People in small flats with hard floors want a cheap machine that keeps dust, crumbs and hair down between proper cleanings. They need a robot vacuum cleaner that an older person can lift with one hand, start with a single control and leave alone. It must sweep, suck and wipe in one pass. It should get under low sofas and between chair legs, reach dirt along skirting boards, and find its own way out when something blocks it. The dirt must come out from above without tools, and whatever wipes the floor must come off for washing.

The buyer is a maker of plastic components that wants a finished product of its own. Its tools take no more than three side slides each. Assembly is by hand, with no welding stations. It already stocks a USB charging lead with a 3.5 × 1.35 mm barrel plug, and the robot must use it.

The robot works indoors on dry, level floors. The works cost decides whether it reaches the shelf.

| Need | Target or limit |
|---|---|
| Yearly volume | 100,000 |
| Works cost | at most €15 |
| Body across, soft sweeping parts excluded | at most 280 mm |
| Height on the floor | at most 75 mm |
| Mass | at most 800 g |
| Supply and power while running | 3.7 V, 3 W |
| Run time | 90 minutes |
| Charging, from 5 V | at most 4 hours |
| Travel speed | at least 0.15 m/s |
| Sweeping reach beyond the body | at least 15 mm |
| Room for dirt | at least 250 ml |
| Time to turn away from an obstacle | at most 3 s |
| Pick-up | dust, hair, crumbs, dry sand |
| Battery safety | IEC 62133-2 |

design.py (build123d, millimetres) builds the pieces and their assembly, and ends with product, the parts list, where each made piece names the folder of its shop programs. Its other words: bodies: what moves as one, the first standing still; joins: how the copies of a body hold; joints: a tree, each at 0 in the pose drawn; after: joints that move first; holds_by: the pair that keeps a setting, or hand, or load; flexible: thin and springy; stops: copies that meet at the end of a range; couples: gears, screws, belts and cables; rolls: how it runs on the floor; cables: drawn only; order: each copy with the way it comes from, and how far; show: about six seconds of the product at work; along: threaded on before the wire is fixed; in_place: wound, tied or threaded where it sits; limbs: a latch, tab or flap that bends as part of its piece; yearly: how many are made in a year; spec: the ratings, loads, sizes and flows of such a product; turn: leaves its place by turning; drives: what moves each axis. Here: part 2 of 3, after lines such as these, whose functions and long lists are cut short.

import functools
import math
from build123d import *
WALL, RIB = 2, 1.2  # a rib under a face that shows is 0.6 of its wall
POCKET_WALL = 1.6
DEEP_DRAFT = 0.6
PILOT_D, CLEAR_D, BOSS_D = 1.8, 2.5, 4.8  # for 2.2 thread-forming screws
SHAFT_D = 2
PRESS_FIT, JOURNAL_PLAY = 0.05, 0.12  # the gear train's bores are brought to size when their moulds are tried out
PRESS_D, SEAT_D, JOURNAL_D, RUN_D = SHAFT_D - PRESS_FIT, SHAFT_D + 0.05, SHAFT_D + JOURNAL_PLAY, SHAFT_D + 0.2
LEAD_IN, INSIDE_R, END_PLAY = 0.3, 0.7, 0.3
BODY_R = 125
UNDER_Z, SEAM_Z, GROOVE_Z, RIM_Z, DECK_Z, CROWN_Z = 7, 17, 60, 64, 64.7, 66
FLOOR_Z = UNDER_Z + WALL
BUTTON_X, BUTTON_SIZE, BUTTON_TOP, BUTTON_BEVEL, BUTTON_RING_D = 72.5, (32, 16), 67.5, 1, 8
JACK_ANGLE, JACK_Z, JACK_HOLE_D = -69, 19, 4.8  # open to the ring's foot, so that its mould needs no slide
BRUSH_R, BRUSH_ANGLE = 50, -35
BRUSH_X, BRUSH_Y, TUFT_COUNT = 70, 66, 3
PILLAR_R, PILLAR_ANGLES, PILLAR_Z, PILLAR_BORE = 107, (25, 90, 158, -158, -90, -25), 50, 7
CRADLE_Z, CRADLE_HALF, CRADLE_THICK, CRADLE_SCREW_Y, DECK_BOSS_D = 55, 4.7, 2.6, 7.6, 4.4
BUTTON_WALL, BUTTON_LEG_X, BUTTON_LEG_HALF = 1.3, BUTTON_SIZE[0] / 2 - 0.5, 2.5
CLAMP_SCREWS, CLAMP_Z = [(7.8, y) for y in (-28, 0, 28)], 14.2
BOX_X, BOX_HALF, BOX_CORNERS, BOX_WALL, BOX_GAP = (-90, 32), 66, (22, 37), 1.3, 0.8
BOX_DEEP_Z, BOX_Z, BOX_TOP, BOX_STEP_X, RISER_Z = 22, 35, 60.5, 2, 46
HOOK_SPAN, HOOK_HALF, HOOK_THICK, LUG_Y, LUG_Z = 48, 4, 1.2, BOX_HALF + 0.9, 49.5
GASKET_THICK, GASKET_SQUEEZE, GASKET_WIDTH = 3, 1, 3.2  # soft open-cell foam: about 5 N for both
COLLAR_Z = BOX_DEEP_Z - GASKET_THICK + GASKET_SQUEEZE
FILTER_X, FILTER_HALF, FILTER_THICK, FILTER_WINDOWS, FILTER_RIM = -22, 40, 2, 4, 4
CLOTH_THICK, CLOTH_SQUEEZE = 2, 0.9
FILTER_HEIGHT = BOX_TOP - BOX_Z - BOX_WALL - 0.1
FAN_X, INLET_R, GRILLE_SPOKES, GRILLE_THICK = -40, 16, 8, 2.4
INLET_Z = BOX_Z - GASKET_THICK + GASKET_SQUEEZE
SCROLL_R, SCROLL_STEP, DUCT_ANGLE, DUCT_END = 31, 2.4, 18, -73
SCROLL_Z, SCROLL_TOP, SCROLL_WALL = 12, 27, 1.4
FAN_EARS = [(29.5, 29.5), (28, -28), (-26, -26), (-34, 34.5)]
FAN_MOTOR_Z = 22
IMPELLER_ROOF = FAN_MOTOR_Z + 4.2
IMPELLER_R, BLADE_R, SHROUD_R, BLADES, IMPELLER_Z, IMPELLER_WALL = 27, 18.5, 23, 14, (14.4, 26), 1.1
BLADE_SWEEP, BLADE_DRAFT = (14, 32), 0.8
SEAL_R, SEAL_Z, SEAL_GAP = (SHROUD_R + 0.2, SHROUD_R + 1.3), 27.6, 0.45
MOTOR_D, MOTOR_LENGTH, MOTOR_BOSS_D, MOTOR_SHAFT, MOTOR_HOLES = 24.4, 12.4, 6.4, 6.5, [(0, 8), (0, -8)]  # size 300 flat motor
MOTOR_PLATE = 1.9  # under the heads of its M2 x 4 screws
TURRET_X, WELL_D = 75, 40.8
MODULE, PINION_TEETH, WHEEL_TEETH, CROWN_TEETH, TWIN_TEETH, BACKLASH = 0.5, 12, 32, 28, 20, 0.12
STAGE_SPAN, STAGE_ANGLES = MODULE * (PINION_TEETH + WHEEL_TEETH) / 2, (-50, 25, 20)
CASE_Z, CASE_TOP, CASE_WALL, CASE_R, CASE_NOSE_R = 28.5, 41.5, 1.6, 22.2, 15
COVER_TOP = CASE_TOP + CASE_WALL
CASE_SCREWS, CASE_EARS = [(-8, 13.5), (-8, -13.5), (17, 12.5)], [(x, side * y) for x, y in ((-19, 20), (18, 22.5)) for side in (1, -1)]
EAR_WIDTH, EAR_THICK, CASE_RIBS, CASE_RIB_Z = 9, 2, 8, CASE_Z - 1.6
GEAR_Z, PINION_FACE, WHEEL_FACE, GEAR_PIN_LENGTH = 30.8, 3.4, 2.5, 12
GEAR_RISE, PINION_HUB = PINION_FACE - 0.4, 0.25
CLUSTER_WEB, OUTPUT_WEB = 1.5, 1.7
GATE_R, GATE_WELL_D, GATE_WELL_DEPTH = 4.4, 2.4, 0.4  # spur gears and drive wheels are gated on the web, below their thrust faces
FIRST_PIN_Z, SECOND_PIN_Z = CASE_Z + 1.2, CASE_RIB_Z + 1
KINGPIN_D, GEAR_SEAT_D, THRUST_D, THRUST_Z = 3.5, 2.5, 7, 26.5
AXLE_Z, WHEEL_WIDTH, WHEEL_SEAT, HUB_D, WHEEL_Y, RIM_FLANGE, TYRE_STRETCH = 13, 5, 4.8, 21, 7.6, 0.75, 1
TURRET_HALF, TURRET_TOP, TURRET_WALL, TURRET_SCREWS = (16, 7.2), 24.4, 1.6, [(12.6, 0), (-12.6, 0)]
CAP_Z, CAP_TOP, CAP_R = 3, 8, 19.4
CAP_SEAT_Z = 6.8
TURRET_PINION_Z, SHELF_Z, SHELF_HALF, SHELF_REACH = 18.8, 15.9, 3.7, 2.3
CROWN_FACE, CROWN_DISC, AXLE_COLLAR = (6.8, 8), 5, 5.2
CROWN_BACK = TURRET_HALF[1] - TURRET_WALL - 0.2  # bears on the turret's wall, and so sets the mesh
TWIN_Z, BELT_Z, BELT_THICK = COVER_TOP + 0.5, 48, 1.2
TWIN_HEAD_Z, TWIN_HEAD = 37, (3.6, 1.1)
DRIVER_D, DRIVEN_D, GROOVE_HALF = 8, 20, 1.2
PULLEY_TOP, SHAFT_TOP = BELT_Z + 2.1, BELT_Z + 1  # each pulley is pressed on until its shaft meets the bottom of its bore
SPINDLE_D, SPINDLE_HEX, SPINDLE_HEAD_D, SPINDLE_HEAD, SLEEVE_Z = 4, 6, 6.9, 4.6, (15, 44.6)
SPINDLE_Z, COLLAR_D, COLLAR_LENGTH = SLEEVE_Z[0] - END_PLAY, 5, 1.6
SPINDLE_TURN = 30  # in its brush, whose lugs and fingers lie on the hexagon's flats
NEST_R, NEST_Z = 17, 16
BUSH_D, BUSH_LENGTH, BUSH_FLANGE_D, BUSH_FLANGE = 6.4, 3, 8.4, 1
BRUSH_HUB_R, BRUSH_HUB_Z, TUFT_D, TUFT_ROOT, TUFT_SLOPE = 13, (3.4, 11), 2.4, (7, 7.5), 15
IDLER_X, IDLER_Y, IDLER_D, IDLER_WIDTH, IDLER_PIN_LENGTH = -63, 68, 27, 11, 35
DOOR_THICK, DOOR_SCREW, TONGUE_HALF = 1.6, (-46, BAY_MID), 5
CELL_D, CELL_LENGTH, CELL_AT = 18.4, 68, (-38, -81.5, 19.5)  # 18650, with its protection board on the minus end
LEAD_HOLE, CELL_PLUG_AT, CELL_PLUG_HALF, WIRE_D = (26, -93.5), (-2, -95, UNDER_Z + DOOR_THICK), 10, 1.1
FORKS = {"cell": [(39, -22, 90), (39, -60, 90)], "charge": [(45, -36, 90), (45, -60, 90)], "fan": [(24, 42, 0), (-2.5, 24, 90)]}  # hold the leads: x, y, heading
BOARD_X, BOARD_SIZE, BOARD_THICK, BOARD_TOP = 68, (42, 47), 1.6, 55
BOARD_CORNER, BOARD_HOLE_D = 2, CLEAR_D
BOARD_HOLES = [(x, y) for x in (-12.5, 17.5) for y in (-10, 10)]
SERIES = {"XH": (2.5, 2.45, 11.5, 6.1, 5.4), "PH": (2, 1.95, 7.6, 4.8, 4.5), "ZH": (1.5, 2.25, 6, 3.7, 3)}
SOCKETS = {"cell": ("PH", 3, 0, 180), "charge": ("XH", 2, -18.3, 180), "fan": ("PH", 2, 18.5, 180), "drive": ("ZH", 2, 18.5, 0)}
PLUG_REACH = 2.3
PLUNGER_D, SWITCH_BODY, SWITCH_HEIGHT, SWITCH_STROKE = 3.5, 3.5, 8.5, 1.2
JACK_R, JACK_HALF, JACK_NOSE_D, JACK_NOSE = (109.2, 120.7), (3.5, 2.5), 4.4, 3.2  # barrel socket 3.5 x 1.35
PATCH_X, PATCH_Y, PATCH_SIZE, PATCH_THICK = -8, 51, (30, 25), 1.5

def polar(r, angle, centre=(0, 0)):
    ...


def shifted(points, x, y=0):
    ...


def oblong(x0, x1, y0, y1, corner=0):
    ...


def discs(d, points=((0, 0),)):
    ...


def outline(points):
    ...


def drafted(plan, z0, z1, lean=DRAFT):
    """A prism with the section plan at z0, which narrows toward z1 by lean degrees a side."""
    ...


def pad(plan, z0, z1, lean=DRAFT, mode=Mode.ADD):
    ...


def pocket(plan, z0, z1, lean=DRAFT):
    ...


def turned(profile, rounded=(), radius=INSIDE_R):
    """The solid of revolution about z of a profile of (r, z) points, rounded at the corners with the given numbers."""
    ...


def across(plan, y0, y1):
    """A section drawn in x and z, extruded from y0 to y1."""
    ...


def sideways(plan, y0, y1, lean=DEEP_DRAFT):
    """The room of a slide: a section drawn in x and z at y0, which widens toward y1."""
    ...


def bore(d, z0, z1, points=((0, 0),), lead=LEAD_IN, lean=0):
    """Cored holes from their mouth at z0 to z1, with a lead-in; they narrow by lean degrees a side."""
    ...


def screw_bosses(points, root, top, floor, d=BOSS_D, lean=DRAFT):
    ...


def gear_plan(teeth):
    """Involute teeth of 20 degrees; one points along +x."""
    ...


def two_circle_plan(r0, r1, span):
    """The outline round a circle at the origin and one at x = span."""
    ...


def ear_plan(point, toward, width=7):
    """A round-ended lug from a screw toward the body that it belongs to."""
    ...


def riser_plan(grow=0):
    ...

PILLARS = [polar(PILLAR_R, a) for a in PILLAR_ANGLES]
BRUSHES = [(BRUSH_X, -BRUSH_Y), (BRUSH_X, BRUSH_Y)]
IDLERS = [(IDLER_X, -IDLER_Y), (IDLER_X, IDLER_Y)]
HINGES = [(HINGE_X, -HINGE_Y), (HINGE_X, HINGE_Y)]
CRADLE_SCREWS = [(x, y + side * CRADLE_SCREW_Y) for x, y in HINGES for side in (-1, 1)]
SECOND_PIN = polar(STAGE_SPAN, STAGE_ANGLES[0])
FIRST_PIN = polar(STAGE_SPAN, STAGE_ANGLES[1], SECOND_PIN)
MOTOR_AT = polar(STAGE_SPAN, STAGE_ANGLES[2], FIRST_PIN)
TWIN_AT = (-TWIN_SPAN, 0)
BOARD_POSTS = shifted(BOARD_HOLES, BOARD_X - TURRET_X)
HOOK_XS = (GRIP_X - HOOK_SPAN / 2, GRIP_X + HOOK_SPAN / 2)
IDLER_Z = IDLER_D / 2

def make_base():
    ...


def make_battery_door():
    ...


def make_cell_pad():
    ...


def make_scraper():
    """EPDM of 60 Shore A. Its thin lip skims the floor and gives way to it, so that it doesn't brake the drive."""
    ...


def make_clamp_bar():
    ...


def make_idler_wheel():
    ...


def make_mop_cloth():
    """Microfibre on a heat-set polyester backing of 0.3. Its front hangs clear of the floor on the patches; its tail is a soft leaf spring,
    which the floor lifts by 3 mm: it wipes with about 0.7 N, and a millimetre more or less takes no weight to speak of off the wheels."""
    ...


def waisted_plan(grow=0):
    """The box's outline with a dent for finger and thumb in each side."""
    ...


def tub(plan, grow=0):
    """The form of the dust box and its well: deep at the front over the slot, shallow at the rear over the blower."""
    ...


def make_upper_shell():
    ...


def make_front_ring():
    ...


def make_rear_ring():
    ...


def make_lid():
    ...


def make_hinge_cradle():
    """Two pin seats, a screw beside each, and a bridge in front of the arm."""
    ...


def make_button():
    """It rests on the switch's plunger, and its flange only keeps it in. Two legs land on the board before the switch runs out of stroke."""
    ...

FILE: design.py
# ---- Dust box
@functools.cache
def make_dust_box():
    floor = BOX_Z + BOX_WALL
    with BuildSketch() as chamber:
        rear, half, groove = FAN_X - INLET_R - 2, FILTER_HALF + 0.2, FILTER_THICK + CLOTH_THICK - CLOTH_SQUEEZE
        add(oblong(rear - 1.5, BOX_X[1], -half - 1.5, half + 1.5, 21.5))
        add(oblong(rear, BOX_X[1] - 1.5, -half, half, 20), mode=Mode.SUBTRACT)
        add(oblong(FILTER_X + groove + 1.5, BODY_R, -BOX_HALF, BOX_HALF), mode=Mode.SUBTRACT)
        for side in (-1, 1):
            for x in (FILTER_X - 1.5, FILTER_X + groove):  # they squeeze the fleece, which seals the filter and keeps it in
                add(oblong(x, x + 1.5, side * (half - FILTER_RIM), side * (half + 0.5)))
    with BuildPart() as box:
        with BuildPart(mode=Mode.PRIVATE) as room:
            add(tub(waisted_plan, -BOX_WALL))
            pocket(riser_plan(BOX_WALL), BOX_DEEP_Z, RISER_Z, DEEP_DRAFT)
            pocket(chamber.sketch, floor, BOX_TOP, DEEP_DRAFT)
        add(tub(waisted_plan))
        for x in HOOK_XS:
            pad(oblong(x - HOOK_HALF - 0.5, x + HOOK_HALF + 0.5, -LUG_Y, LUG_Y), BOX_TOP, LUG_Z)  # lugs for the cover's hooks
        add(room.part, mode=Mode.SUBTRACT)
        pocket(riser_plan(), BOX_DEEP_Z, RISER_Z, DEEP_DRAFT)
        pocket(discs(2 * INLET_R, [(FAN_X, 0)]), BOX_Z, floor, 0)
    return box.part


def hook_width():
    return drafted(oblong(-HOOK_HALF, HOOK_HALF, BOX_HALF - 0.1, BOX_HALF + 5), BOX_TOP, LUG_Z - 3, DEEP_DRAFT)


def cover_hooks():
    """The places of the cover's four hooks, on both sides of the finger dents."""
    return [Pos(x, 0, 0) * Rot(0, 0, heading) for x in HOOK_XS for heading in (0, 180)]


def make_box_cover():
    """Its barbs have ramps of 45 degrees: about 10 N under the thumb tab open it."""
    top, inner, barb, tip, foot = BOX_TOP + BOX_WALL, LUG_Y + 0.25, 0.93, LUG_Z - 0.75, LUG_Z - 2.9
    root = inner - 0.12
    section = [(inner, BOX_TOP), (root, tip + barb), (root - barb, tip), (root - barb, tip - 0.4), (root, foot), (inner + HOOK_THICK - 0.15, foot), (inner + HOOK_THICK, BOX_TOP)]
    hook = (Rot(0, 0, 90) * across(outline(section), -HOOK_HALF, HOOK_HALF)) & hook_width()
    with BuildPart() as cover:
        pad(waisted_plan(-BOX_WALL - 0.2), BOX_TOP, BOX_TOP - 3)
        chamfer(cover.edges().group_by(Axis.Z)[0], LEAD_IN)
        pocket(waisted_plan(-BOX_WALL - 1.35), BOX_TOP - 3, BOX_TOP)
        pad(waisted_plan(), BOX_TOP, top, 0)
        pad(oblong(BOX_X[0] - 4, BOX_X[0] + 1.5, -9, 9, 1.5), BOX_TOP, top, 0)  # thumb tab
        for place in cover_hooks():
            add(place * drafted(oblong(-HOOK_HALF - 3, HOOK_HALF + 3, BOX_HALF - 2, inner + HOOK_THICK + 0.5, 1), BOX_TOP, top, 0))
            add(place * drafted(oblong(-HOOK_HALF, HOOK_HALF, BOX_HALF - 0.1, inner), BOX_TOP, top, 0), mode=Mode.SUBTRACT)
            add(place * hook)
    return cover.part


def make_filter_frame():
    bar, top = 1.5, FILTER_HEIGHT / 2
    pitch = (2 * (FILTER_HALF - FILTER_RIM) + bar) / FILTER_WINDOWS
    with BuildPart() as frame:
        with BuildSketch():
            RectangleRounded(2 * FILTER_HALF, FILTER_HEIGHT, 0.5)
            with GridLocations(pitch, 0, FILTER_WINDOWS, 1):
                RectangleRounded(pitch - bar, FILTER_HEIGHT - 4, 1.5, mode=Mode.SUBTRACT)
        extrude(amount=FILTER_THICK)
        pad(oblong(-9, 9, top - 1.7, top - 0.2), 0, -8)  # pull tab, on the clean side
    return frame.part


def make_filter_cloth():
    """Open polyester fleece, a little taller than its frame, so that it seals on the box's floor and cover."""
    with BuildPart() as cloth:
        pad(oblong(-FILTER_HALF, FILTER_HALF, -FILTER_HEIGHT / 2 - 0.2, FILTER_HEIGHT / 2 + 0.3, 1), 0, CLOTH_THICK, 0)
    return cloth.part


def make_inlet_gasket():
    with BuildPart() as gasket:
        pad(riser_plan(GASKET_WIDTH) - riser_plan(), 0, GASKET_THICK, 0)
    return gasket.part


def make_fan_gasket():
    with BuildPart() as gasket:
        pad(discs(2 * INLET_R + 8) - discs(2 * INLET_R), 0, GASKET_THICK, 0)
    return gasket.part


# ---- Blower, about the impeller's axis
def scroll_plan(grow=0):
    """A four-centre spiral that opens anticlockwise from its tongue into the duct, which is drawn overlong."""
    s = SCROLL_STEP / 2
    tongue = 270 + DUCT_ANGLE - math.degrees(math.acos((grow - SCROLL_R * math.sin(math.radians(DUCT_ANGLE))) / (SCROLL_R + grow)))
    centres, limits = [(s, -s), (s, s), (-s, s), (-s, -s)], [tongue, 270, 360, 450, 450 + DUCT_ANGLE]
    with BuildSketch() as plan:
        with BuildLine():
            arcs = [CenterArc(c, SCROLL_R + grow + k * SCROLL_STEP, limits[k], limits[k + 1] - limits[k]) for k, c in enumerate(centres)]
            start, end = tuple(arcs[0] @ 0)[:2], tuple(arcs[-1] @ 1)[:2]
            Polyline(end, polar(80 + grow, 180 + DUCT_ANGLE, end), polar(55 + grow, 180 + DUCT_ANGLE, start), start)
        make_face()
    return plan.sketch


def before_outlet():
    return drafted(oblong(DUCT_END, BODY_R, -BODY_R, BODY_R), INLET_Z + 1, UNDER_Z)


def scroll_ears():
    for x, y in FAN_EARS:
        pad(ear_plan((x, y), (0.8 * x, 0.8 * y)) - scroll_plan(0.7), SCROLL_TOP - SCROLL_WALL, SCROLL_TOP, 0)


def motor_pocket(grow=0):
    r, top = MOTOR_D / 2 + 0.1 + grow, FAN_MOTOR_Z + grow
    return turned([(0, SCROLL_Z), (r + 0.2, SCROLL_Z), (r, top - grow / 2 - 0.05), (r - grow / 2 - 0.05, top), (0, top)])


@functools.cache
def make_blower_housing():
    with BuildPart() as housing:
        pad(scroll_plan(SCROLL_WALL), SCROLL_TOP, SCROLL_Z)
        scroll_ears()
        pocket(scroll_plan(), SCROLL_TOP, SCROLL_Z + SCROLL_WALL)
        add(before_outlet(), mode=Mode.INTERSECT)
        add(motor_pocket(SCROLL_WALL))
        add(motor_pocket(), mode=Mode.SUBTRACT)
        pad(discs(BOSS_D, MOTOR_HOLES), FAN_MOTOR_Z + 1, FAN_MOTOR_Z + MOTOR_PLATE, 0)
        pocket(discs(MOTOR_BOSS_D + 0.2) + discs(2.4, MOTOR_HOLES), FAN_MOTOR_Z, FAN_MOTOR_Z + MOTOR_PLATE, 0)
        pocket(discs(CLEAR_D, FAN_EARS), SCROLL_TOP - SCROLL_WALL, SCROLL_TOP, 0)
    return housing.part


def inlet_cone():
    """The inlet's underside: it flares to a lip inside the impeller's neck ring, and a groove goes over that ring."""
    (inner, outer), lip, groove = SEAL_R, IMPELLER_Z[1] + SEAL_GAP, SEAL_Z + SEAL_GAP
    return [(INLET_R + 2, INLET_Z - GRILLE_THICK), (inner - 1.9, groove + 0.8), (inner - 1.6, lip), (inner - SEAL_GAP, lip), (inner - SEAL_GAP + 0.03, groove),
            (outer + SEAL_GAP - 0.03, groove), (outer + SEAL_GAP, SCROLL_TOP)]


@functools.cache
def make_blower_cover():
    top = SCROLL_TOP + SCROLL_WALL
    with BuildSketch() as grille:
        Circle(4)
        with PolarLocations(0, GRILLE_SPOKES):
            add(curved_strip([polar(3.3, 0), polar(10, 22), polar(INLET_R + 0.9, 45)], 1.4))
    with BuildPart() as cover:
        pad(scroll_plan(SCROLL_WALL), SCROLL_TOP, top, 0)
        for x, y in FAN_EARS:
            pad(ear_plan((x, y), (0.8 * x, 0.8 * y)), SCROLL_TOP, top, 0)
        pad(scroll_plan(-0.2) - scroll_plan(-1.3), SCROLL_TOP, SCROLL_TOP - 1.4, 0)  # locates it in the housing
        add(before_outlet(), mode=Mode.INTERSECT)
        pocket(discs(2 * IMPELLER_R - 1.4), SCROLL_TOP, top, 0)
        add(turned([(INLET_R, INLET_Z), (INLET_R, INLET_Z - GRILLE_THICK), *inlet_cone(), (IMPELLER_R - 0.4, SCROLL_TOP), (IMPELLER_R - 0.4, top), (IMPELLER_R - 1.4, top + 1),
                    (INLET_R + 4.4, INLET_Z - 1.5), (INLET_R + 4.2, INLET_Z)]))
        pad(grille.sketch, INLET_Z - GRILLE_THICK, INLET_Z, 0)
        pocket(discs(CLEAR_D, FAN_EARS), SCROLL_TOP, top, 0)
    return cover.part


def impeller_eye(grow=0):
    """The cone inside the shroud ring, where the blades' two drafts meet."""
    low, high = IMPELLER_Z
    return turned([(0, low - 1), (SHROUD_R - 0.7 + grow, low - 1), (SHROUD_R + grow, high + 1), (0, high + 1)])


def curved_strip(points, thick):
    """A strip along the arc through three points."""
    arc = Edge.make_three_point_arc(*points)
    side = lambda way: [arc.arc_center + (Vector(p) - arc.arc_center) * (1 + way * thick / 2 / arc.radius) for p in points]
    with BuildSketch() as plan:
        with BuildLine():
            ThreePointArc(*side(1))
            ThreePointArc(*side(-1))
            for end in (0, -1):
                Line(side(1)[end], side(-1)[end])
        make_face()
    return plan.sketch


def blade_plan(thick):
    return curved_strip([polar(BLADE_R, 0), polar(SHROUD_R, -BLADE_SWEEP[0]), polar(IMPELLER_R - 0.6, -BLADE_SWEEP[1])], thick)


@functools.cache
def make_impeller():
    low, high = IMPELLER_Z
    roof, nose, shroud = IMPELLER_ROOF, FAN_MOTOR_Z + MOTOR_SHAFT + 1.2, high - IMPELLER_WALL
    with BuildPart() as impeller:
        add(turned([(0, nose), (0, roof - 1.5), (2.4, roof - 1.5), (2.5, roof), (12, roof), (14.7, roof - 2.4), (15.2, low), (SHROUD_R - 0.9, low), (SHROUD_R - 1, low + IMPELLER_WALL),
                    (16.3, low + IMPELLER_WALL), (15.8, roof - 1.9), (12.4, roof + IMPELLER_WALL), (2.8, roof + IMPELLER_WALL), (1.8, nose)]))
        blade = (drafted(blade_plan(1.55), low, shroud, BLADE_DRAFT) & impeller_eye()) + (drafted(blade_plan(1.2), shroud, low, BLADE_DRAFT) - impeller_eye(-0.3))
        with PolarLocations(0, BLADES):
            add(blade)
        add(turned([(SHROUD_R + 0.1, shroud), (IMPELLER_R, shroud), (IMPELLER_R - 0.1, high), (SEAL_R[1], high), (SEAL_R[1] - 0.03, SEAL_Z), (SEAL_R[0], SEAL_Z)]))  # shroud and neck ring
        bore(PRESS_D, roof - 1.5, FAN_MOTOR_Z + MOTOR_SHAFT)
    return impeller.part


# ---- Gearbox and turret, about the main shaft
def case_plan(grow=0):
    return two_circle_plan(CASE_R + grow, CASE_NOSE_R + grow, MOTOR_AT[0])


def case_ear(x, y):
    """A lug for one screw, with a gusset up the wall on each side of the head."""
    reach = math.hypot(x, y)
    slope = outline([(reach - 13, CASE_Z), (reach + 1, CASE_Z), (reach + 1, CASE_Z + EAR_THICK), (reach - 8, CASE_TOP - 2), (reach - 13, CASE_TOP - 2)])
    with BuildPart() as ear:
        pad(ear_plan((reach, 0), (reach - 9, 0), EAR_WIDTH), CASE_Z, CASE_Z + EAR_THICK, 0)
        for side in (-1, 1):
            web = drafted(oblong(0, 2 * reach, side * (EAR_WIDTH / 2 - 1.6), side * (EAR_WIDTH / 2 - 0.2)), CASE_Z, CASE_TOP, DEEP_DRAFT)
            add(across(slope, -EAR_WIDTH, EAR_WIDTH) & web)
    return Rot(0, 0, math.degrees(math.atan2(y, x))) * ear.part


def make_gear_case():
    floor = CASE_Z + CASE_WALL
    with BuildPart() as case:
        pad(case_plan(), CASE_TOP, CASE_Z, -DEEP_DRAFT)
        add([case_ear(*at) for at in CASE_EARS])
        pocket(case_plan(-CASE_WALL + 0.2), CASE_TOP, floor, DEEP_DRAFT)
        # A ring centres it in the base's well; ribs lead the turret's thrust out to that
        pad(discs(WELL_D - 1) - discs(WELL_D - 3.6), CASE_Z, CASE_RIB_Z, 0)
        for k in range(CASE_RIBS):
            pad(Rot(0, 0, STAGE_ANGLES[0] + 360 * k / CASE_RIBS) * oblong(3, WELL_D / 2 - 1.2, -RIB / 2, RIB / 2), CASE_Z, CASE_RIB_Z, 0)
        pad(discs(THRUST_D + 0.6), CASE_Z, THRUST_Z, 0)
        pad(discs(KINGPIN_D + 2.6), floor, GEAR_Z - END_PLAY - 0.1, 0)
        bore(KINGPIN_D + JOURNAL_PLAY, GEAR_Z - END_PLAY - 0.1, THRUST_Z)
        pad(discs(4.4, [SECOND_PIN]), CASE_RIB_Z, GEAR_Z - 0.05, 0)
        pad(discs(4.4, [FIRST_PIN]), floor, GEAR_Z + GEAR_RISE - 0.05)
        bore(PRESS_D, GEAR_Z - 0.05, SECOND_PIN_Z, [SECOND_PIN])
        bore(PRESS_D, GEAR_Z + GEAR_RISE - 0.05, FIRST_PIN_Z, [FIRST_PIN])
        screw_bosses(CASE_SCREWS, floor - 0.5, CASE_TOP, floor)
        pocket(discs(CLEAR_D, CASE_EARS), CASE_Z, CASE_Z + EAR_THICK, 0)
    return case.part


def make_gear_cover():
    stack, board = GEAR_Z + PINION_FACE + WHEEL_FACE + 0.2, BOARD_TOP - BOARD_THICK
    with BuildPart() as cover:
        pad(case_plan() + discs(BOSS_D + 1.6, BOARD_POSTS), CASE_TOP, COVER_TOP, 0)
        pad(case_plan(-CASE_WALL + 0.1) - case_plan(-CASE_WALL - 1), CASE_TOP, CASE_TOP - 1.4, 0)
        pad(discs(MOTOR_D + 2.8, [MOTOR_AT]) - discs(MOTOR_D + 0.3, [MOTOR_AT]) - oblong(0, MOTOR_AT[0] - 7, -CASE_R, CASE_R), COVER_TOP, COVER_TOP + 2.5, 0)
        # Four posts carry the board, and a rib backs it under each of the button's legs
        screw_bosses(BOARD_POSTS, COVER_TOP, board, COVER_TOP)
        for x in (BUTTON_X - TURRET_X - BUTTON_LEG_X, BUTTON_X - TURRET_X + BUTTON_LEG_X):
            pad(oblong(x - 0.8, x + 0.8, -BUTTON_LEG_HALF - 1.5, BUTTON_LEG_HALF + 1.5), COVER_TOP, board, DEEP_DRAFT)
        pad(discs(4.5, [TWIN_AT]), COVER_TOP, TWIN_Z - 0.1, 0)
        for at, foot in (((0, 0), CASE_TOP - 2), (TWIN_AT, TWIN_HEAD_Z + END_PLAY), (SECOND_PIN, stack), (FIRST_PIN, stack + GEAR_RISE)):
            pad(discs(4.5, [at]), CASE_TOP, foot)
        bore(JOURNAL_D, CASE_TOP - 2, TWIN_Z)
        bore(JOURNAL_D, TWIN_HEAD_Z + END_PLAY, TWIN_Z, [TWIN_AT], 0.2)
        bore(SEAT_D, stack, SECOND_PIN_Z + GEAR_PIN_LENGTH + 0.2, [SECOND_PIN])
        bore(SEAT_D, stack + GEAR_RISE, FIRST_PIN_Z + GEAR_PIN_LENGTH + 0.2, [FIRST_PIN])
        pad(discs(BOSS_D, shifted(MOTOR_HOLES, *MOTOR_AT)), CASE_TOP, COVER_TOP - MOTOR_PLATE, 0)
        pocket(discs(MOTOR_BOSS_D + 0.2, [MOTOR_AT]) + discs(2.4, shifted(MOTOR_HOLES, *MOTOR_AT)) + discs(CLEAR_D, CASE_SCREWS), COVER_TOP - MOTOR_PLATE, COVER_TOP, 0)
    return cover.part


def make_pinion():
    """Its hub stands out at both ends, and keeps the teeth off what it lies against."""
    with BuildPart() as pinion:
        pad(gear_plan(PINION_TEETH), PINION_HUB, PINION_FACE - PINION_HUB, 0)
        pad(discs(4.5), 0, PINION_FACE, 0)
        bore(PRESS_D, PINION_FACE, 0, lead=0.2)
    return pinion.part

def make_cluster_gear():
    with BuildPart() as gear:
        pad(gear_plan(PINION_TEETH), 0, PINION_FACE, 0)
        pad(gear_plan(WHEEL_TEETH), PINION_FACE, PINION_FACE + WHEEL_FACE, 0)
        pocket(discs(12) - discs(5), PINION_FACE + WHEEL_FACE, PINION_FACE + CLUSTER_WEB, 0)
        bore(JOURNAL_D, 0, PINION_FACE + WHEEL_FACE, lead=0.2)
    return gear.part


def make_output_gear():
    with BuildPart() as gear:
        pad(gear_plan(WHEEL_TEETH), 0, GEAR_RISE, 0)
        pocket(discs(12) - discs(GEAR_SEAT_D + 3.5), GEAR_RISE, OUTPUT_WEB, 0)
        bore(GEAR_SEAT_D - PRESS_FIT, 0, GEAR_RISE, lead=0.2)
    return gear.part


def crown_tooth(r):
    """A face gear's tooth at radius r: the rack that meshes with the pinion there. Its y is measured from the pinion's axis."""
    pitch = MODULE * PINION_TEETH / 2
    rolling, tip, root = max(r, MODULE * CROWN_TEETH / 2) * PINION_TEETH / CROWN_TEETH, pitch - 0.9 * MODULE, pitch + 1.3 * MODULE
    angle = math.acos(pitch * math.cos(math.radians(20)) / rolling)
    pinion_tooth = 2 * rolling * (math.pi / (2 * PINION_TEETH) + math.tan(math.radians(20)) - math.radians(20) - math.tan(angle) + angle)
    half = lambda y: (2 * math.pi * r / CROWN_TEETH - pinion_tooth - BACKLASH / 2) / 2 + (y - rolling) * math.tan(angle)
    return [(r, half(tip), -tip), (r, -half(tip), -tip), (r, -half(root), -root), (r, half(root), -root)]


def make_crown_gear():
    inner, outer = CROWN_FACE
    root = MODULE * (PINION_TEETH / 2 + 1.25)
    with BuildPart() as tooth:
        loft([Face(Wire.make_polygon(crown_tooth(r))) for r in (inner, outer - 0.05)], ruled=True)
    with BuildPart() as gear:
        pad(discs(2 * outer + 0.1), -CROWN_DISC, -root, 0)
        pad(discs(5), -CROWN_BACK, -root, 0)
        pad(discs(5), -root, 0)
        with PolarLocations(0, CROWN_TEETH):
            add(tooth.part)
        bore(GEAR_SEAT_D - PRESS_FIT, 0, -CROWN_BACK, lead=0.2)
    return gear.part


def belt_groove(pitch_d, z):
    root = (pitch_d - BELT_THICK) / 2
    return turned([(root, z - 0.7), (root + 2, z - GROOVE_HALF - 0.2), (root + 2, z + GROOVE_HALF + 0.2), (root, z + 0.7)])


def make_pulley_gear():
    with BuildPart() as gear:
        pad(discs(DRIVER_D + 0.8), WHEEL_FACE, PULLEY_TOP - TWIN_Z, 0)
        add(belt_groove(DRIVER_D, BELT_Z - TWIN_Z), mode=Mode.SUBTRACT)
        pad(gear_plan(TWIN_TEETH), 0, WHEEL_FACE, 0)
        bore(PRESS_D, 0, SHAFT_TOP - TWIN_Z)
    return gear.part


def make_brush_pulley():
    half, foot = PULLEY_TOP - BELT_Z, SLEEVE_Z[1] + 0.1 - BELT_Z
    with BuildPart() as pulley:
        pad(discs(DRIVEN_D + 1.6) - discs(DRIVEN_D - 4.4), half, -half)
        add(belt_groove(DRIVEN_D, 0), mode=Mode.SUBTRACT)
        pad(discs(SPINDLE_D + 3.6), half, foot)
        for heading in (0, 90):
            pad(Rot(0, 0, heading) * oblong(-DRIVEN_D / 2 + 1.6, DRIVEN_D / 2 - 1.6, -1, 1), half, half - 2.6, 0)
        bore(SPINDLE_D - 0.08, foot, SHAFT_TOP - BELT_Z)
    return pulley.part


def turret_plan(grow=0):
    return oblong(-TURRET_HALF[0] - grow, TURRET_HALF[0] + grow, -TURRET_HALF[1] - grow, TURRET_HALF[1] + grow, 4 + grow)


def turret_form():
    with BuildPart() as form:
        pad(turret_plan(), CAP_SEAT_Z, TURRET_TOP, DEEP_DRAFT)
        pad(discs(THRUST_D), TURRET_TOP, THRUST_Z, 0)  # thrust collar
        bore(KINGPIN_D + JOURNAL_PLAY, THRUST_Z, TURRET_PINION_Z + PINION_FACE)
    return form.part


def pinion_window():
    """The pinion's room between the turret's two bearings, open to the left."""
    return sideways(oblong(-SHELF_HALF - 0.1, SHELF_HALF + 0.1, TURRET_PINION_Z - END_PLAY, TURRET_PINION_Z + PINION_FACE + END_PLAY), -SHELF_REACH - 0.05, 30)


def make_turret():
    """The main shaft is its kingpin: it runs in the roof above the pinion and in a shelf below it."""
    roof = TURRET_PINION_Z + PINION_FACE + END_PLAY
    with BuildSketch() as seat:
        with Locations((0, AXLE_Z - 0.1)):
            Circle(RUN_D / 2)
        Polygon((-1.3, CAP_SEAT_Z), (1.3, CAP_SEAT_Z), (RUN_D / 2, AXLE_Z - 0.1), (-RUN_D / 2, AXLE_Z - 0.1), align=None)
    with BuildPart() as turret:
        with BuildPart(mode=Mode.PRIVATE) as room:
            pad(turret_plan(-TURRET_WALL), CAP_SEAT_Z, roof, DEEP_DRAFT)
            pocket(oblong(-SHELF_HALF, SHELF_HALF, -SHELF_REACH, TURRET_HALF[1]), roof, SHELF_Z, DEEP_DRAFT)
            pocket(discs(BOSS_D + 0.4, TURRET_SCREWS), roof, CAP_SEAT_Z, DEEP_DRAFT)
        add(turret_form())
        add(room.part, mode=Mode.SUBTRACT)
        add(pinion_window(), mode=Mode.SUBTRACT)
        pocket(discs(JOURNAL_D), SHELF_Z, TURRET_PINION_Z, 0)
        bore(PILOT_D, CAP_SEAT_Z, roof, TURRET_SCREWS, lean=DEEP_DRAFT)
        add(across(seat.sketch, -CAP_R, CAP_R), mode=Mode.SUBTRACT)
    return turret.part


def cap_form():
    with BuildPart() as form:
        add(turned([(0, CAP_Z), (CAP_R - 1.5, CAP_Z), (CAP_R - 0.1, CAP_Z + 1.6), (CAP_R, CAP_TOP), (0, CAP_TOP)]))
        pocket(discs(5, TURRET_SCREWS), CAP_Z, CAP_SEAT_Z - 1.4)
    return form.part


def make_turret_cap():
    floor = CAP_Z + 1.4
    with BuildPart() as cap:
        with BuildPart(mode=Mode.PRIVATE) as room:
            add(turned([(0, floor), (CAP_R - 2, floor), (CAP_R - 1.4, floor + 0.8), (CAP_R - 1.3, CAP_TOP), (0, CAP_TOP)]))
            pocket(discs(7.6, TURRET_SCREWS), floor, CAP_SEAT_Z)
            for side in (-1, 1):
                pocket(oblong(-10, 10, side * (TURRET_HALF[1] - TURRET_WALL), side * TURRET_HALF[1]), floor, CAP_SEAT_Z)
        add(cap_form())
        add(room.part, mode=Mode.SUBTRACT)
        for side in (-1, 1):
            pad(oblong(-1.05, 1.05, side * (TURRET_HALF[1] - TURRET_WALL + 0.1), side * (TURRET_HALF[1] - 0.1)), CAP_SEAT_Z, AXLE_Z - 1.2)  # closes the axle's seat
            pocket(oblong(-10.6, 10.6, side * TURRET_HALF[1], side * (WHEEL_Y + WHEEL_WIDTH + 0.6)), floor, CAP_Z)
        pocket(discs(CLEAR_D, TURRET_SCREWS), CAP_Z, CAP_SEAT_Z, 0)
    return cap.part


def make_drive_wheel():
    r = HUB_D / 2
    with BuildPart() as wheel:
        rim = [(r + 0.7, 0), (r + 0.7, RIM_FLANGE), (r, RIM_FLANGE), (r, WHEEL_WIDTH - RIM_FLANGE), (r + 0.6, WHEEL_WIDTH - RIM_FLANGE), (r + 0.6, WHEEL_WIDTH - 0.2), (r + 0.4, WHEEL_WIDTH)]
        add(turned([(0, 0), *rim, (r - 1.4, WHEEL_WIDTH), (r - 1.5, 1.5), (2.6, 1.5), (2.5, WHEEL_SEAT + 1.1), (0, WHEEL_SEAT + 1.1)]))
        bore(PRESS_D, 0, WHEEL_SEAT)
        pocket(discs(GATE_WELL_D, [(GATE_R, 0)]), 0, GATE_WELL_DEPTH)  # keeps the gate's stub off the turret
    return wheel.part


def make_tyre():
    with BuildPart() as tyre:
        pad(discs(2 * AXLE_Z) - discs(HUB_D - TYRE_STRETCH), RIM_FLANGE, WHEEL_WIDTH - RIM_FLANGE, 0)
        fillet(tyre.edges().filter_by(GeomType.CIRCLE).group_by(SortBy.RADIUS)[-1], 1.2)
    return tyre.part


# ---- Steel shafts, headed from wire
TWIN_SHAFT_LENGTH, SPINDLE_LENGTH, AXLE_HALF = SHAFT_TOP - TWIN_HEAD_Z, SHAFT_TOP - SPINDLE_Z, WHEEL_Y + WHEEL_SEAT


def pointed(z, way, d=SHAFT_D):
    """The profile of a shaft's end at z, from its side to the axis; way is +1 at the top."""
    return [(d / 2, z - 0.3 * way), (d / 2 - 0.2, z), (0, z)]


def headed_profile(length, d, head_d, head):
    return [(0, -head), (head_d / 2 - 0.3, -head), (head_d / 2, -head + 0.3), (head_d / 2, 0), (d / 2, 0), *pointed(length, 1, d)]


def main_shaft_profile():
    """Pinion and output gear stop on the two ends of the kingpin; each gear passes clear over the knurls before its own."""
    r, pin, seat, low, high = SHAFT_D / 2, KINGPIN_D / 2, GEAR_SEAT_D / 2, TURRET_PINION_Z + PINION_FACE, GEAR_Z + GEAR_RISE
    return [*reversed(pointed(SHELF_Z + 0.1, -1)), (r, low), (pin, low), (pin, GEAR_Z), (seat, GEAR_Z), (seat, high), (r, high + 0.5), *pointed(SHAFT_TOP, 1)]


def axle_profile():
    """The crown gear stops on a collar, and each wheel on the axle's end."""
    r, collar, seat = SHAFT_D / 2, KINGPIN_D / 2, GEAR_SEAT_D / 2
    return [*reversed(pointed(-AXLE_HALF, -1)), (r, -CROWN_BACK), (seat, 0.5 - CROWN_BACK), (seat, 0), (collar, 0), (collar, AXLE_COLLAR), (r, AXLE_COLLAR), *pointed(AXLE_HALF, 1)]


def make_main_shaft():
    with BuildPart() as shaft:
        add(turned(main_shaft_profile()))
    return shaft.part


def make_drive_axle():
    with BuildPart() as axle:
        add(turned(axle_profile()))
    return axle.part


def make_twin_shaft():
    with BuildPart() as shaft:
        add(turned(headed_profile(TWIN_SHAFT_LENGTH, SHAFT_D, *TWIN_HEAD)))
    return shaft.part


def hexagon(across_flats):
    with BuildSketch() as plan:
        RegularPolygon(across_flats / 2, 6, major_radius=False)
    return plan.sketch


def make_brush_bush():
    """Its flange lies below z = 0."""
    r, bore_r, end = BUSH_D / 2, SPINDLE_D / 2 + 0.1, BUSH_LENGTH - 0.1
    with BuildPart() as bush:
        add(turned([(bore_r + 0.1, -BUSH_FLANGE), (BUSH_FLANGE_D / 2, -BUSH_FLANGE), (BUSH_FLANGE_D / 2, 0), (r, 0), (r, end - LEAD_IN), (r - LEAD_IN, end),
                    (bore_r + LEAD_IN, end), (bore_r, end - LEAD_IN), (bore_r, LEAD_IN - BUSH_FLANGE)]))
    return bush.part


def spindle_profile():
    """A head for the hexagon, and above it a collar, beside which the brush's barbs catch."""
    head, collar = SPINDLE_HEAD_D / 2, COLLAR_D / 2
    return [(0, -SPINDLE_HEAD), (head - 0.5, -SPINDLE_HEAD), (head, -SPINDLE_HEAD + 0.5), (head, -COLLAR_LENGTH), (collar, -COLLAR_LENGTH), (collar, 0), (SPINDLE_D / 2, 0),
            *pointed(SPINDLE_LENGTH, 1, SPINDLE_D)]


def make_brush_spindle():
    with BuildPart() as spindle:
        add(turned(spindle_profile()))
        pad(hexagon(SPINDLE_HEX), -SPINDLE_HEAD, SPINDLE_LENGTH, 0, Mode.INTERSECT)
    return spindle.part


# ---- Side brushes
def tuft_place(k):
    """A tuft's root in the hub; its z runs along the bristles."""
    return Rot(0, 0, 360 * k / TUFT_COUNT) * Pos(TUFT_ROOT[0], 0, TUFT_ROOT[1]) * Rot(0, 90 + TUFT_SLOPE, 0)


def brush_fingers():
    return [Rot(0, 0, 360 * (k + 0.5) / TUFT_COUNT) for k in range(TUFT_COUNT)]


def brush_finger_width(outer, top):
    return drafted(oblong(1.9, outer, -1.4, 1.4), BRUSH_HUB_Z[0], top, DEEP_DRAFT)


def brush_hub_blank():
    """The hub as moulded: three lugs take the spindle's flats, and three fingers hold its head with about 9 N. The tufting machine drills it."""
    low, high = BRUSH_HUB_Z
    flat, barb, seat, shoulder, top = SPINDLE_HEX / 2, COLLAR_D / 2 + 0.08, SPINDLE_Z - SPINDLE_HEAD - 0.05, SPINDLE_Z - COLLAR_LENGTH, SPINDLE_Z - 0.2
    section = [(flat + 0.2, low), (flat + 1.5, low), (flat + 1.35, top), (flat + 0.2, top), (barb, shoulder + 0.45), (barb, shoulder + 0.25), (flat + 0.1, shoulder)]
    with BuildPart() as hub:
        add(turned([(0, low), (BRUSH_HUB_R - 0.8, low), (BRUSH_HUB_R - 0.1, low + 0.7), (BRUSH_HUB_R, high), (BRUSH_HUB_R - 1.4, high), (BRUSH_HUB_R - 1.6, low + 1.5), (0, low + 1.5)]))
        for k in range(TUFT_COUNT):
            turn = Rot(0, 0, 360 * k / TUFT_COUNT)
            pad(turn * oblong(flat + 1.2, BRUSH_HUB_R - 1, -2.1, 2.1), low + 1, TUFT_ROOT[1] + 2.3)
            pad(turn * oblong(flat, flat + 2, -1.3, 1.3), low + 1, shoulder)
            pad(turn * oblong(flat - 1, flat + 0.5, -0.6, 0.6), low + 1, seat)
        for turn in brush_fingers():
            add(turn * brush_finger_width(flat + 0.7, low + 1.5), mode=Mode.SUBTRACT)
            add(turn * (across(outline(section), -2, 2) & brush_finger_width(flat + 3, top)))
    return hub.part


def make_brush_hub():
    with BuildPart() as hub:
        add(brush_hub_blank())
        point = TUFT_D / 2 / math.tan(math.radians(59))
        add([tuft_place(k) * turned([(0, -point), (TUFT_D / 2, 0), (TUFT_D / 2, 8), (0, 8)]) for k in range(TUFT_COUNT)], mode=Mode.SUBTRACT)
    return hub.part


def make_tuft():
    """Nylon bristles: a tight root that fans out, drawn as the floor bends it. Straight, its tips would lie 4 mm under the floor."""
    neck, sheaf, length, strand, slope = 7, 20, BRUSH_R - TUFT_ROOT[0] + 0.5, 0.42, math.radians(TUFT_SLOPE)
    on_floor = lambda z: (TUFT_ROOT[1] - strand - z * math.sin(slope)) / math.cos(slope)
    rise = on_floor(length) / 6
    with BuildPart() as tuft:
        pad(discs(TUFT_D + 0.09), 0, neck, 0)
        with BuildSketch(Plane.XY.offset(neck)):
            Circle((TUFT_D + 0.09) / 2)
        with BuildSketch(Plane.XY.offset(sheaf)):
            with Locations((rise, 0)):
                Ellipse(1.25, 3.4)
        loft()
        for k in range(-5, 6):
            end = length - 0.05 * k * k
            root, tip = Vector(rise + (0.38 if k % 2 else -0.38), 0.46 * k, sheaf - 0.3), Vector(on_floor(end), 1.45 * k, end)
            path = Edge.make_tangent_arc(root, tip - root - Vector(1.5 * rise, 0, 0), tip)
            sweep(Plane(root, z_dir=path % 0) * discs(2 * strand), path)
    return tuft.part


def make_belt():
    span = math.dist((TURRET_X, 0), BRUSHES[0])
    loop = lambda grow: two_circle_plan(DRIVER_D / 2 + grow, DRIVEN_D / 2 + grow, span)
    with BuildPart() as belt:
        pad(loop(BELT_THICK / 2) - loop(-BELT_THICK / 2), -BELT_THICK / 2, BELT_THICK / 2, 0)
    return belt.part


# ---- Board and bought parts
def make_board():
    with BuildPart() as board:
        with BuildSketch():
            RectangleRounded(*BOARD_SIZE, BOARD_CORNER)
            with Locations(*BOARD_HOLES):
                Circle(BOARD_HOLE_D / 2, mode=Mode.SUBTRACT)
        extrude(amount=BOARD_THICK)
    return board.part


TAG_X, TAG_Y, TAG_Z = MOTOR_D / 2 + 1.5, 2.5, -MOTOR_LENGTH + 0.8


def make_motor_can():
    """Its front face is z = 0 and the shaft points along +z."""
    r = MOTOR_D / 2
    with BuildPart() as can:
        add(turned([(0, -MOTOR_LENGTH), (r, -MOTOR_LENGTH), (r, -0.5), (r - 0.5, 0), (MOTOR_BOSS_D / 2, 0), (MOTOR_BOSS_D / 2, 1.3), (1.02, 1.3), (1.02, -2.4), (9, -2.4), (9, -10),
                    (1.02, -10), (1.02, -11.6), (0, -11.6)]))
        pocket(discs(2, MOTOR_HOLES), 0, -2.4, 0)
        for y in (-TAG_Y, TAG_Y):
            pad(oblong(r - 1, TAG_X, y - 0.7, y + 0.7), TAG_Z - 0.3, TAG_Z + 0.3, 0)
    return can.part


def make_motor_rotor():
    with BuildPart() as rotor:
        add(turned([(0, -11.55), (1, -11.55), (1, -9.7), (8.6, -9.7), (8.6, -3), (2.5, -3), (2.5, -2.5), (1, -2.5), (1, MOTOR_SHAFT - 0.2), (0.8, MOTOR_SHAFT), (0, MOTOR_SHAFT)]))
    return rotor.part


def make_cell():
    r = CELL_D / 2
    with BuildPart() as cell:
        add(turned([(0, 0), (r - 0.4, 0), (r, 0.5), (r, CELL_LENGTH - 1.7), (r - 0.4, CELL_LENGTH - 1.2), (3.3, CELL_LENGTH - 1.2), (3.3, CELL_LENGTH), (0, CELL_LENGTH)]))
    return cell.part


def make_jack():
    """Its mouth faces +x; the origin is on its axis, at the body's front face."""
    length = JACK_R[1] - JACK_R[0]
    with BuildPart() as jack:
        pad(oblong(-length, 0, -JACK_HALF[0], JACK_HALF[0]), -JACK_HALF[1], JACK_HALF[1], 0)
        with BuildSketch(Plane.YZ):
            Circle(JACK_NOSE_D / 2)
        extrude(amount=JACK_NOSE)
        with BuildSketch(Plane.YZ.offset(JACK_NOSE)):
            Circle(3.7 / 2)
            Circle(1.3 / 2, mode=Mode.SUBTRACT)
        extrude(amount=-9, mode=Mode.SUBTRACT)
        for y in (-2, 2):
            pad(oblong(-length + 1, -length + 2.5, y - 0.2, y + 0.2), JACK_HALF[1], JACK_HALF[1] + 2.5, 0)
    return jack.part


def make_switch_body():
    with BuildPart() as body:
        pad(oblong(-3, 3, -3, 3), 0, SWITCH_BODY, 0)
        pocket(discs(PLUNGER_D + 0.1), SWITCH_BODY, 0.8, 0)
    return body.part


def make_switch_plunger():
    with BuildPart() as plunger:
        pad(discs(PLUNGER_D), 0.8 + SWITCH_STROKE, SWITCH_HEIGHT, 0)
    return plunger.part


def header_sizes(name):
    series, poles = SOCKETS[name][:2]
    pitch, margin, *sizes = SERIES[series]
    return pitch * (poles - 1) / 2 + margin, *sizes


def make_socket(name):
    """A side-entry header with its key slot; the mouth is at x = 0 and faces +x."""
    half, length, height, depth = header_sizes(name)
    with BuildPart() as socket:
        pad(oblong(-length, 0, -half, half), 0, height, 0)
        pocket(oblong(-depth, 0, -half + 0.5, half - 0.5), 0.5, height - 0.5, 0)
        pocket(oblong(-depth, 0, -0.6, 0.6), height - 0.5, height, 0)
    return socket.part


def make_plug(name):
    half, _, height, depth = header_sizes(name)
    with BuildPart() as plug:
        pad(oblong(-depth, PLUG_REACH, -half + 0.49, half - 0.49), 0.49, height - 0.49, 0)
        pad(oblong(-depth, PLUG_REACH, -0.5, 0.5), height - 0.5, height, 0)
        pad(oblong(PLUG_REACH - 0.9, PLUG_REACH, -half, half), 0.3, height, 0)
    return plug.part


def make_cell_plug():
    """The mated pair of the cell's in-line plug."""
    with BuildPart() as plug:
        pad(oblong(-CELL_PLUG_HALF, CELL_PLUG_HALF - 6, -2, 2), 0, 9, 0)
        pad(oblong(CELL_PLUG_HALF - 6, CELL_PLUG_HALF, -1.4, 1.4), 0.6, 8.4, 0)
    return plug.part


def make_patch():
    with BuildPart() as patch:
        pad(oblong(-PATCH_SIZE[0] / 2, PATCH_SIZE[0] / 2, -PATCH_SIZE[1] / 2, PATCH_SIZE[1] / 2, 1), 0, PATCH_THICK, 0)
    return patch.part


def make_dowel(length):
    with BuildPart() as dowel:
        add(turned([(0, 0), (0.8, 0), (1, 0.2), (1, length - 0.2), (0.8, length), (0, length)]))
    return dowel.part


def make_screw(d, length, head_d, head, point, tip_d):
    """A cross-recessed pan head screw; its head bears on z = 0."""
    with BuildPart() as screw:
        add(turned([(0, -length), (tip_d / 2, -length), (d / 2, point - length), (d / 2, 0), (head_d / 2, 0), (head_d / 2, 0.58 * head), (head_d / 3, head), (0, head)]))
        for heading in (0, 90):
            add(Rot(0, 0, heading) * across(outline([(-0.55 * d, head), (0.55 * d, head), (0.15 * d, 0.35 * head), (-0.15 * d, 0.35 * head)]), -0.11 * d, 0.11 * d), mode=Mode.SUBTRACT)
    return screw.part


def meshed(angle, teeth, mate_teeth, heading):
    """The angle of a gear that lies toward heading from one that stands at angle."""
    return heading + 180 + 180 / mate_teeth - (angle - heading) * teeth / mate_teeth


def socket_mouth(name):
    """Its place on the board's edge, and its heading."""
    y, heading = SOCKETS[name][2:]
    return polar(BOARD_SIZE[0] / 2, heading, (0, y)), heading


def socket_place(name):
    (x, y), heading = socket_mouth(name)
    return Location((BOARD_X + x, y, BOARD_TOP), (0, 0, heading))


def wire(colour, *points):
    """A lead through points of the frame; at each it heads from the point before to the one after."""
    spots = [Vector(p) for p in points]
    ways = [((b - a).normalized() if b != a else Vector()) + ((c - b).normalized() if c != b else Vector()) for a, b, c in zip([spots[0], *spots], spots, [*spots[1:], spots[-1]])]
    return {"d": WIRE_D, "finish": f"{colour} plastic", "through": [["frame", list(p), list(w.normalized())] for p, w in zip(spots, ways)]}


def from_plug(name, pole):
    """Where a wire leaves its plug on the board."""
    series, poles = SOCKETS[name][:2]
    pitch, _, _, height, _ = SERIES[series]
    return [tuple((socket_place(name) * Pos(PLUG_REACH + x, pitch * (pole - (poles - 1) / 2), height / 2)).position) for x in (0, 1.5)]


def through_forks(name, pole):
    """A wire's straight runs through its forks, where the wires lie one on another."""
    return [[(*polar(reach, heading, (x, y)), FLOOR_Z + 1 + 1.3 * pole) for reach in (6, 2.5, -2.5, -6)] for x, y, heading in FORKS[name]]


# Every lead lies in the base and is plugged and dressed before the shell goes on; none passes over a belt
def cell_lead(pole, colour):
    x, y, z = CELL_PLUG_AT
    z, d = z + 7 - 2.5 * pole, pole - 1
    lane, (first, second) = FORKS["cell"][0][0], through_forks("cell", pole)
    return [wire(colour, (CELL_AT[0] + 2, CELL_AT[1] - CELL_D / 2, CELL_AT[2] - 1.4 * d), (CELL_AT[0] + 8, y + 1, CELL_AT[2] - 1 - 1.4 * d), (x - CELL_PLUG_HALF - 4, y, z), (x - CELL_PLUG_HALF, y, z)),
            wire(colour, *from_plug("cell", pole), (lane + 1, -2 * d, 53), (lane, -2 * d, 40), (lane, -2 - 1.6 * d, 22), (lane, -8 - d, 13 + d), *first, *second,
                 (lane + 1.4 * d, -77, 15 + 1.4 * d), (lane + 1.4 * d, -85, 29), (33 + 1.4 * d, LEAD_HOLE[1] + 1 - 1.4 * d, 38 + 1.4 * d), (LEAD_HOLE[0] - 1, LEAD_HOLE[1] - 1.4 * d, 33),
                 (LEAD_HOLE[0] - 1, LEAD_HOLE[1] - 1.4 * d, 26), (19 + 1.4 * d, y, z + 1.5), (x + CELL_PLUG_HALF + 3, y, z), (x + CELL_PLUG_HALF, y, z))]


def charge_lead(pole, colour):
    d, (first, second), plug = 2 * pole - 1, through_forks("charge", pole), from_plug("charge", pole)
    lane, y, tag = FORKS["charge"][0][0], plug[0][1], polar(2 * d, JACK_ANGLE + 90, polar(JACK_R[0] + 1.75, JACK_ANGLE))
    return wire(colour, *plug, (lane - 4.5, y, 54), (lane - 3, y, 40), (lane - 1, y - 1, 22), (lane, -24 - d, 13 + d), *first, *second,
                (lane + 1 + d, -84, 15), (lane + 1.5 * d, -95, 29), (*tag, 30), (*tag, JACK_Z + JACK_HALF[1] + 2.5))


def fan_lead(pole, colour):
    d, tag, low, (first, second), plug = 2 * pole - 1, FAN_X + TAG_X, FAN_MOTOR_Z + TAG_Z, through_forks("fan", pole), from_plug("fan", pole)
    y = plug[0][1]
    return wire(colour, *plug, (40, y, 53), (40 + d, y, 40), (40 + d, y + 3, 22), (40 + d, 28, 13 + 0.7 * d), (37, 38, 11 + 0.7 * d), *first, (4, 42, 11 + 0.7 * d), (-1.5, 37, 11 + 0.7 * d), *second,
                (-6 - d, 9 + d, low), (-14, TAG_Y * d + 0.5, low), (tag + 3, TAG_Y * d, low), (tag, TAG_Y * d, low))


def drive_lead(pole, colour):
    """It goes round the motor's can to the tags on its front."""
    d, motor, high = 2 * pole - 1, (TURRET_X + MOTOR_AT[0], MOTOR_AT[1]), COVER_TOP - TAG_Z
    round_can = [(*polar(MOTOR_D / 2 + out + 0.7 * d, heading, motor), high + up) for out, heading, up in ((6, 100, 1.2), (5, 70, 0.4), (4.5, 40, 0))]
    return wire(colour, *from_plug("drive", pole), *round_can, (motor[0] + TAG_X + 2 + d, 4 - TAG_Y * d, high), (motor[0] + TAG_X, -TAG_Y * d, high))


if __name__ == "__main__":
    gearbox, blower = Pos(TURRET_X, 0, 0), Pos(FAN_X, 0, 0)
    drive_motor = gearbox * Pos(*MOTOR_AT, COVER_TOP) * Rot(180, 0, 0)
    fan_motor = blower * Pos(0, 0, FAN_MOTOR_Z)
    second_angle = meshed(0, WHEEL_TEETH, PINION_TEETH, STAGE_ANGLES[0])
    first_angle = meshed(second_angle, WHEEL_TEETH, PINION_TEETH, STAGE_ANGLES[1])
    motor_angle = meshed(first_angle, WHEEL_TEETH, PINION_TEETH, STAGE_ANGLES[2])
    axle = gearbox * Pos(0, 0, AXLE_Z)
    wheels = [axle * Rot(-90 * side, 0, 0) * Pos(0, 0, WHEEL_Y) for side in (-1, 1)]
    brushes = [Pos(*at) * Rot(0, 0, side * BRUSH_ANGLE) for at, side in zip(BRUSHES, (1, -1))]
    belt_heading = lambda start, end: math.degrees(math.atan2(end[1] - start[1], end[0] - start[0]))
    drivers = shifted([(0, 0), TWIN_AT], TURRET_X)
    filter_place = Pos(FILTER_X, 0, BOX_Z + BOX_WALL + FILTER_HEIGHT / 2) * Rot(0, 90, 0) * Rot(0, 0, 90)
    switch = Pos(BUTTON_X, 0, BOARD_TOP)
    upward = Rot(180, 0, 0)

    can, rotor, pinion, cluster, pulley_gear = make_motor_can(), make_motor_rotor(), make_pinion(), make_cluster_gear(), make_pulley_gear()
    wheel, tyre, idler, cradle, patch = make_drive_wheel(), make_tyre(), make_idler_wheel(), make_hinge_cradle(), make_patch()
    spindle, bush, pulley, hub, tuft, belt = make_brush_spindle(), make_brush_bush(), make_brush_pulley(), make_brush_hub(), make_tuft(), make_belt()
    gear_pin, idler_pin = make_dowel(GEAR_PIN_LENGTH), make_dowel(IDLER_PIN_LENGTH)
    screw, short_screw = make_screw(2.2, 9.5, 4.2, 1.8, 1.8, 0.4), make_screw(2.2, 6.5, 4.2, 1.8, 1.8, 0.4)
    shell_screw, motor_screw = make_screw(2.9, 9.5, 5.5, 2.4, 2.3, 0.6), make_screw(2, 4, 4, 1.6, 0.25, 1.5)

    assembly = Compound(children=[
        Location() * make_base(),  # Base-1
        Location() * make_upper_shell(),  # Upper shell-1
        Location() * make_front_ring(),  # Front ring-1
        Rot(0, 0, 180) * make_rear_ring(),  # Rear ring-1
        Location() * make_lid(),  # Lid-1
        *[Pos(*at) * cradle for at in HINGES],  # Hinge cradle
        *[Pos(*at, CRADLE_Z - CRADLE_THICK) * upward * screw for at in CRADLE_SCREWS],  # Cradle screw
        Pos(BUTTON_X, 0, 0) * make_button(),  # Button-1
        *[Pos(*at, PILLAR_Z - POCKET_WALL) * upward * shell_screw for at in PILLARS],  # Shell screw
        Pos(BOARD_X, 0, BOARD_TOP - BOARD_THICK) * make_board(),  # Board-1
        *[gearbox * Pos(*at, BOARD_TOP) * screw for at in BOARD_POSTS],  # Board screw
        switch * make_switch_body(),  # Switch body-1
        switch * make_switch_plunger(),  # Switch plunger-1
        socket_place("cell") * make_socket("cell"),  # Cell socket-1
        socket_place("cell") * make_plug("cell"),  # Cell lead plug-1
        socket_place("fan") * make_socket("fan"),  # Lead socket-1
        socket_place("fan") * make_plug("fan"),  # Lead plug-1
        socket_place("charge") * make_socket("charge"),  # Charge lead socket-1
        socket_place("charge") * make_plug("charge"),  # Charge lead plug-1
        socket_place("drive") * make_socket("drive"),  # Drive lead socket-1
        socket_place("drive") * make_plug("drive"),  # Drive lead plug-1
        Rot(0, 0, JACK_ANGLE) * Pos(JACK_R[1], 0, JACK_Z) * make_jack(),  # Charging socket-1
        Pos(*CELL_AT) * Rot(0, 90, 0) * make_cell(),  # Cell-1
        Pos(*CELL_PLUG_AT) * make_cell_plug(),  # Bay plug-1
        Location() * make_battery_door(),  # Battery door-1
        Pos(CELL_AT[0] + CELL_LENGTH / 2, CELL_AT[1], UNDER_Z + DOOR_THICK) * make_cell_pad(),  # Cell pad-1
        Pos(*DOOR_SCREW, UNDER_Z) * upward * screw,  # Door screw-1
        Location() * make_dust_box(),  # Dust box-1
        Location() * make_box_cover(),  # Box cover-1
        filter_place * make_filter_frame(),  # Filter frame-1
        filter_place * Pos(0, 0, FILTER_THICK) * make_filter_cloth(),  # Filter cloth-1
        Pos(0, 0, COLLAR_Z) * make_inlet_gasket(),  # Inlet gasket-1
        blower * Pos(0, 0, INLET_Z) * make_fan_gasket(),  # Fan gasket-1
        Location() * make_scraper(),  # Scraper-1
        Location() * make_clamp_bar(),  # Clamp bar-1
        *[Pos(*at, CLAMP_Z + 1.5) * short_screw for at in CLAMP_SCREWS],  # Clamp screw
        blower * make_blower_housing(),  # Blower housing-1
        blower * make_blower_cover(),  # Blower cover-1
        blower * make_impeller(),  # Impeller-1
        fan_motor * can,  # Fan motor-1
        fan_motor * rotor,  # Fan rotor-1
        *[fan_motor * Pos(*at, MOTOR_PLATE) * motor_screw for at in MOTOR_HOLES],  # Motor screw
        *[blower * Pos(*at, SCROLL_TOP + SCROLL_WALL) * screw for at in FAN_EARS],  # Blower screw
        gearbox * make_gear_case(),  # Gear case-1
        gearbox * make_gear_cover(),  # Gear cover-1
        *[gearbox * Pos(*at, COVER_TOP) * screw for at in CASE_SCREWS],  # Cover screw
        *[gearbox * Pos(*at, CASE_Z + EAR_THICK) * screw for at in CASE_EARS],  # Gearbox screw
        drive_motor * can,  # Drive motor-1
        drive_motor * rotor,  # Drive rotor-1
        *[drive_motor * Pos(*at, MOTOR_PLATE) * motor_screw for at in MOTOR_HOLES],  # Motor screw
        gearbox * Pos(*MOTOR_AT, COVER_TOP - MOTOR_SHAFT) * Rot(0, 0, motor_angle) * pinion,  # Pinion-1
        *[gearbox * Pos(*at) * gear_pin for at in ((*FIRST_PIN, FIRST_PIN_Z), (*SECOND_PIN, SECOND_PIN_Z))],  # Gear pin
        gearbox * Pos(*FIRST_PIN, GEAR_Z + GEAR_RISE) * Rot(0, 0, first_angle) * cluster,  # First cluster gear-1
        gearbox * Pos(*SECOND_PIN, GEAR_Z) * Rot(0, 0, second_angle) * cluster,  # Second cluster gear-1
        gearbox * Pos(0, 0, GEAR_Z) * make_output_gear(),  # Output gear-1
        gearbox * make_main_shaft(),  # Main shaft-1
        gearbox * Pos(0, 0, TURRET_PINION_Z) * Rot(0, 0, 180 / PINION_TEETH) * pinion,  # Pinion-2
        gearbox * Pos(0, 0, TWIN_Z) * pulley_gear,  # Pulley gear-1
        gearbox * Pos(*TWIN_AT, TWIN_Z) * Rot(0, 0, meshed(0, TWIN_TEETH, TWIN_TEETH, 180)) * pulley_gear,  # Pulley gear-2
        gearbox * Pos(*TWIN_AT, TWIN_HEAD_Z) * make_twin_shaft(),  # Twin shaft-1
        gearbox * make_turret(),  # Turret-1
        gearbox * make_turret_cap(),  # Turret cap-1
        *[gearbox * Pos(*at, CAP_SEAT_Z - 1.4) * upward * screw for at in TURRET_SCREWS],  # Turret screw
        axle * Rot(-90, 0, 0) * make_drive_axle(),  # Drive axle-1
        axle * Rot(-90, 0, 0) * make_crown_gear(),  # Crown gear-1
        *[place * wheel for place in wheels],  # Drive wheel
        *[place * tyre for place in wheels],  # Tyre
        *[Pos(*start, BELT_Z) * Rot(0, 0, belt_heading(start, end)) * belt for start, end in zip(drivers, BRUSHES)],  # Belt

        *[Pos(*at, z) * way * bush for z, way in ((NEST_Z, Location()), (SLEEVE_Z[1] - BUSH_FLANGE, upward)) for at in BRUSHES],  # Brush bush
        *[place * Pos(0, 0, BELT_Z) * pulley for place in brushes],  # Brush pulley
        *[place * Pos(0, 0, SPINDLE_Z) * Rot(0, 0, SPINDLE_TURN) * spindle for place in brushes],  # Brush spindle
        *[place * hub for place in brushes],  # Brush hub
        *[place * tuft_place(k) * tuft for place in brushes for k in range(TUFT_COUNT)],  # Tuft
        *[Pos(*at, IDLER_Z) * Rot(90, 0, 0) * idler for at in IDLERS],  # Idler wheel
        *[Pos(*at, IDLER_Z) * Rot(90, 0, 0) * Pos(0, 0, -IDLER_PIN_LENGTH / 2) * idler_pin for at in IDLERS],  # Idler pin
        *[Pos(PATCH_X, side * PATCH_Y, UNDER_Z - PATCH_THICK) * patch for side in (-1, 1)],  # Hook patch
        *[Pos(PATCH_X, side * PATCH_Y, UNDER_Z - 2 * PATCH_THICK) * patch for side in (-1, 1)],  # Loop patch
        Location() * make_mop_cloth(),  # Mop cloth-1
    ])


def copies(name, *numbers):
    return [f"{name}-{n}" for n in numbers]


def made(name, material, finish):
    return {name: {"folder": name.lower().replace(" ", "_"), "material": material, "finish": finish}}
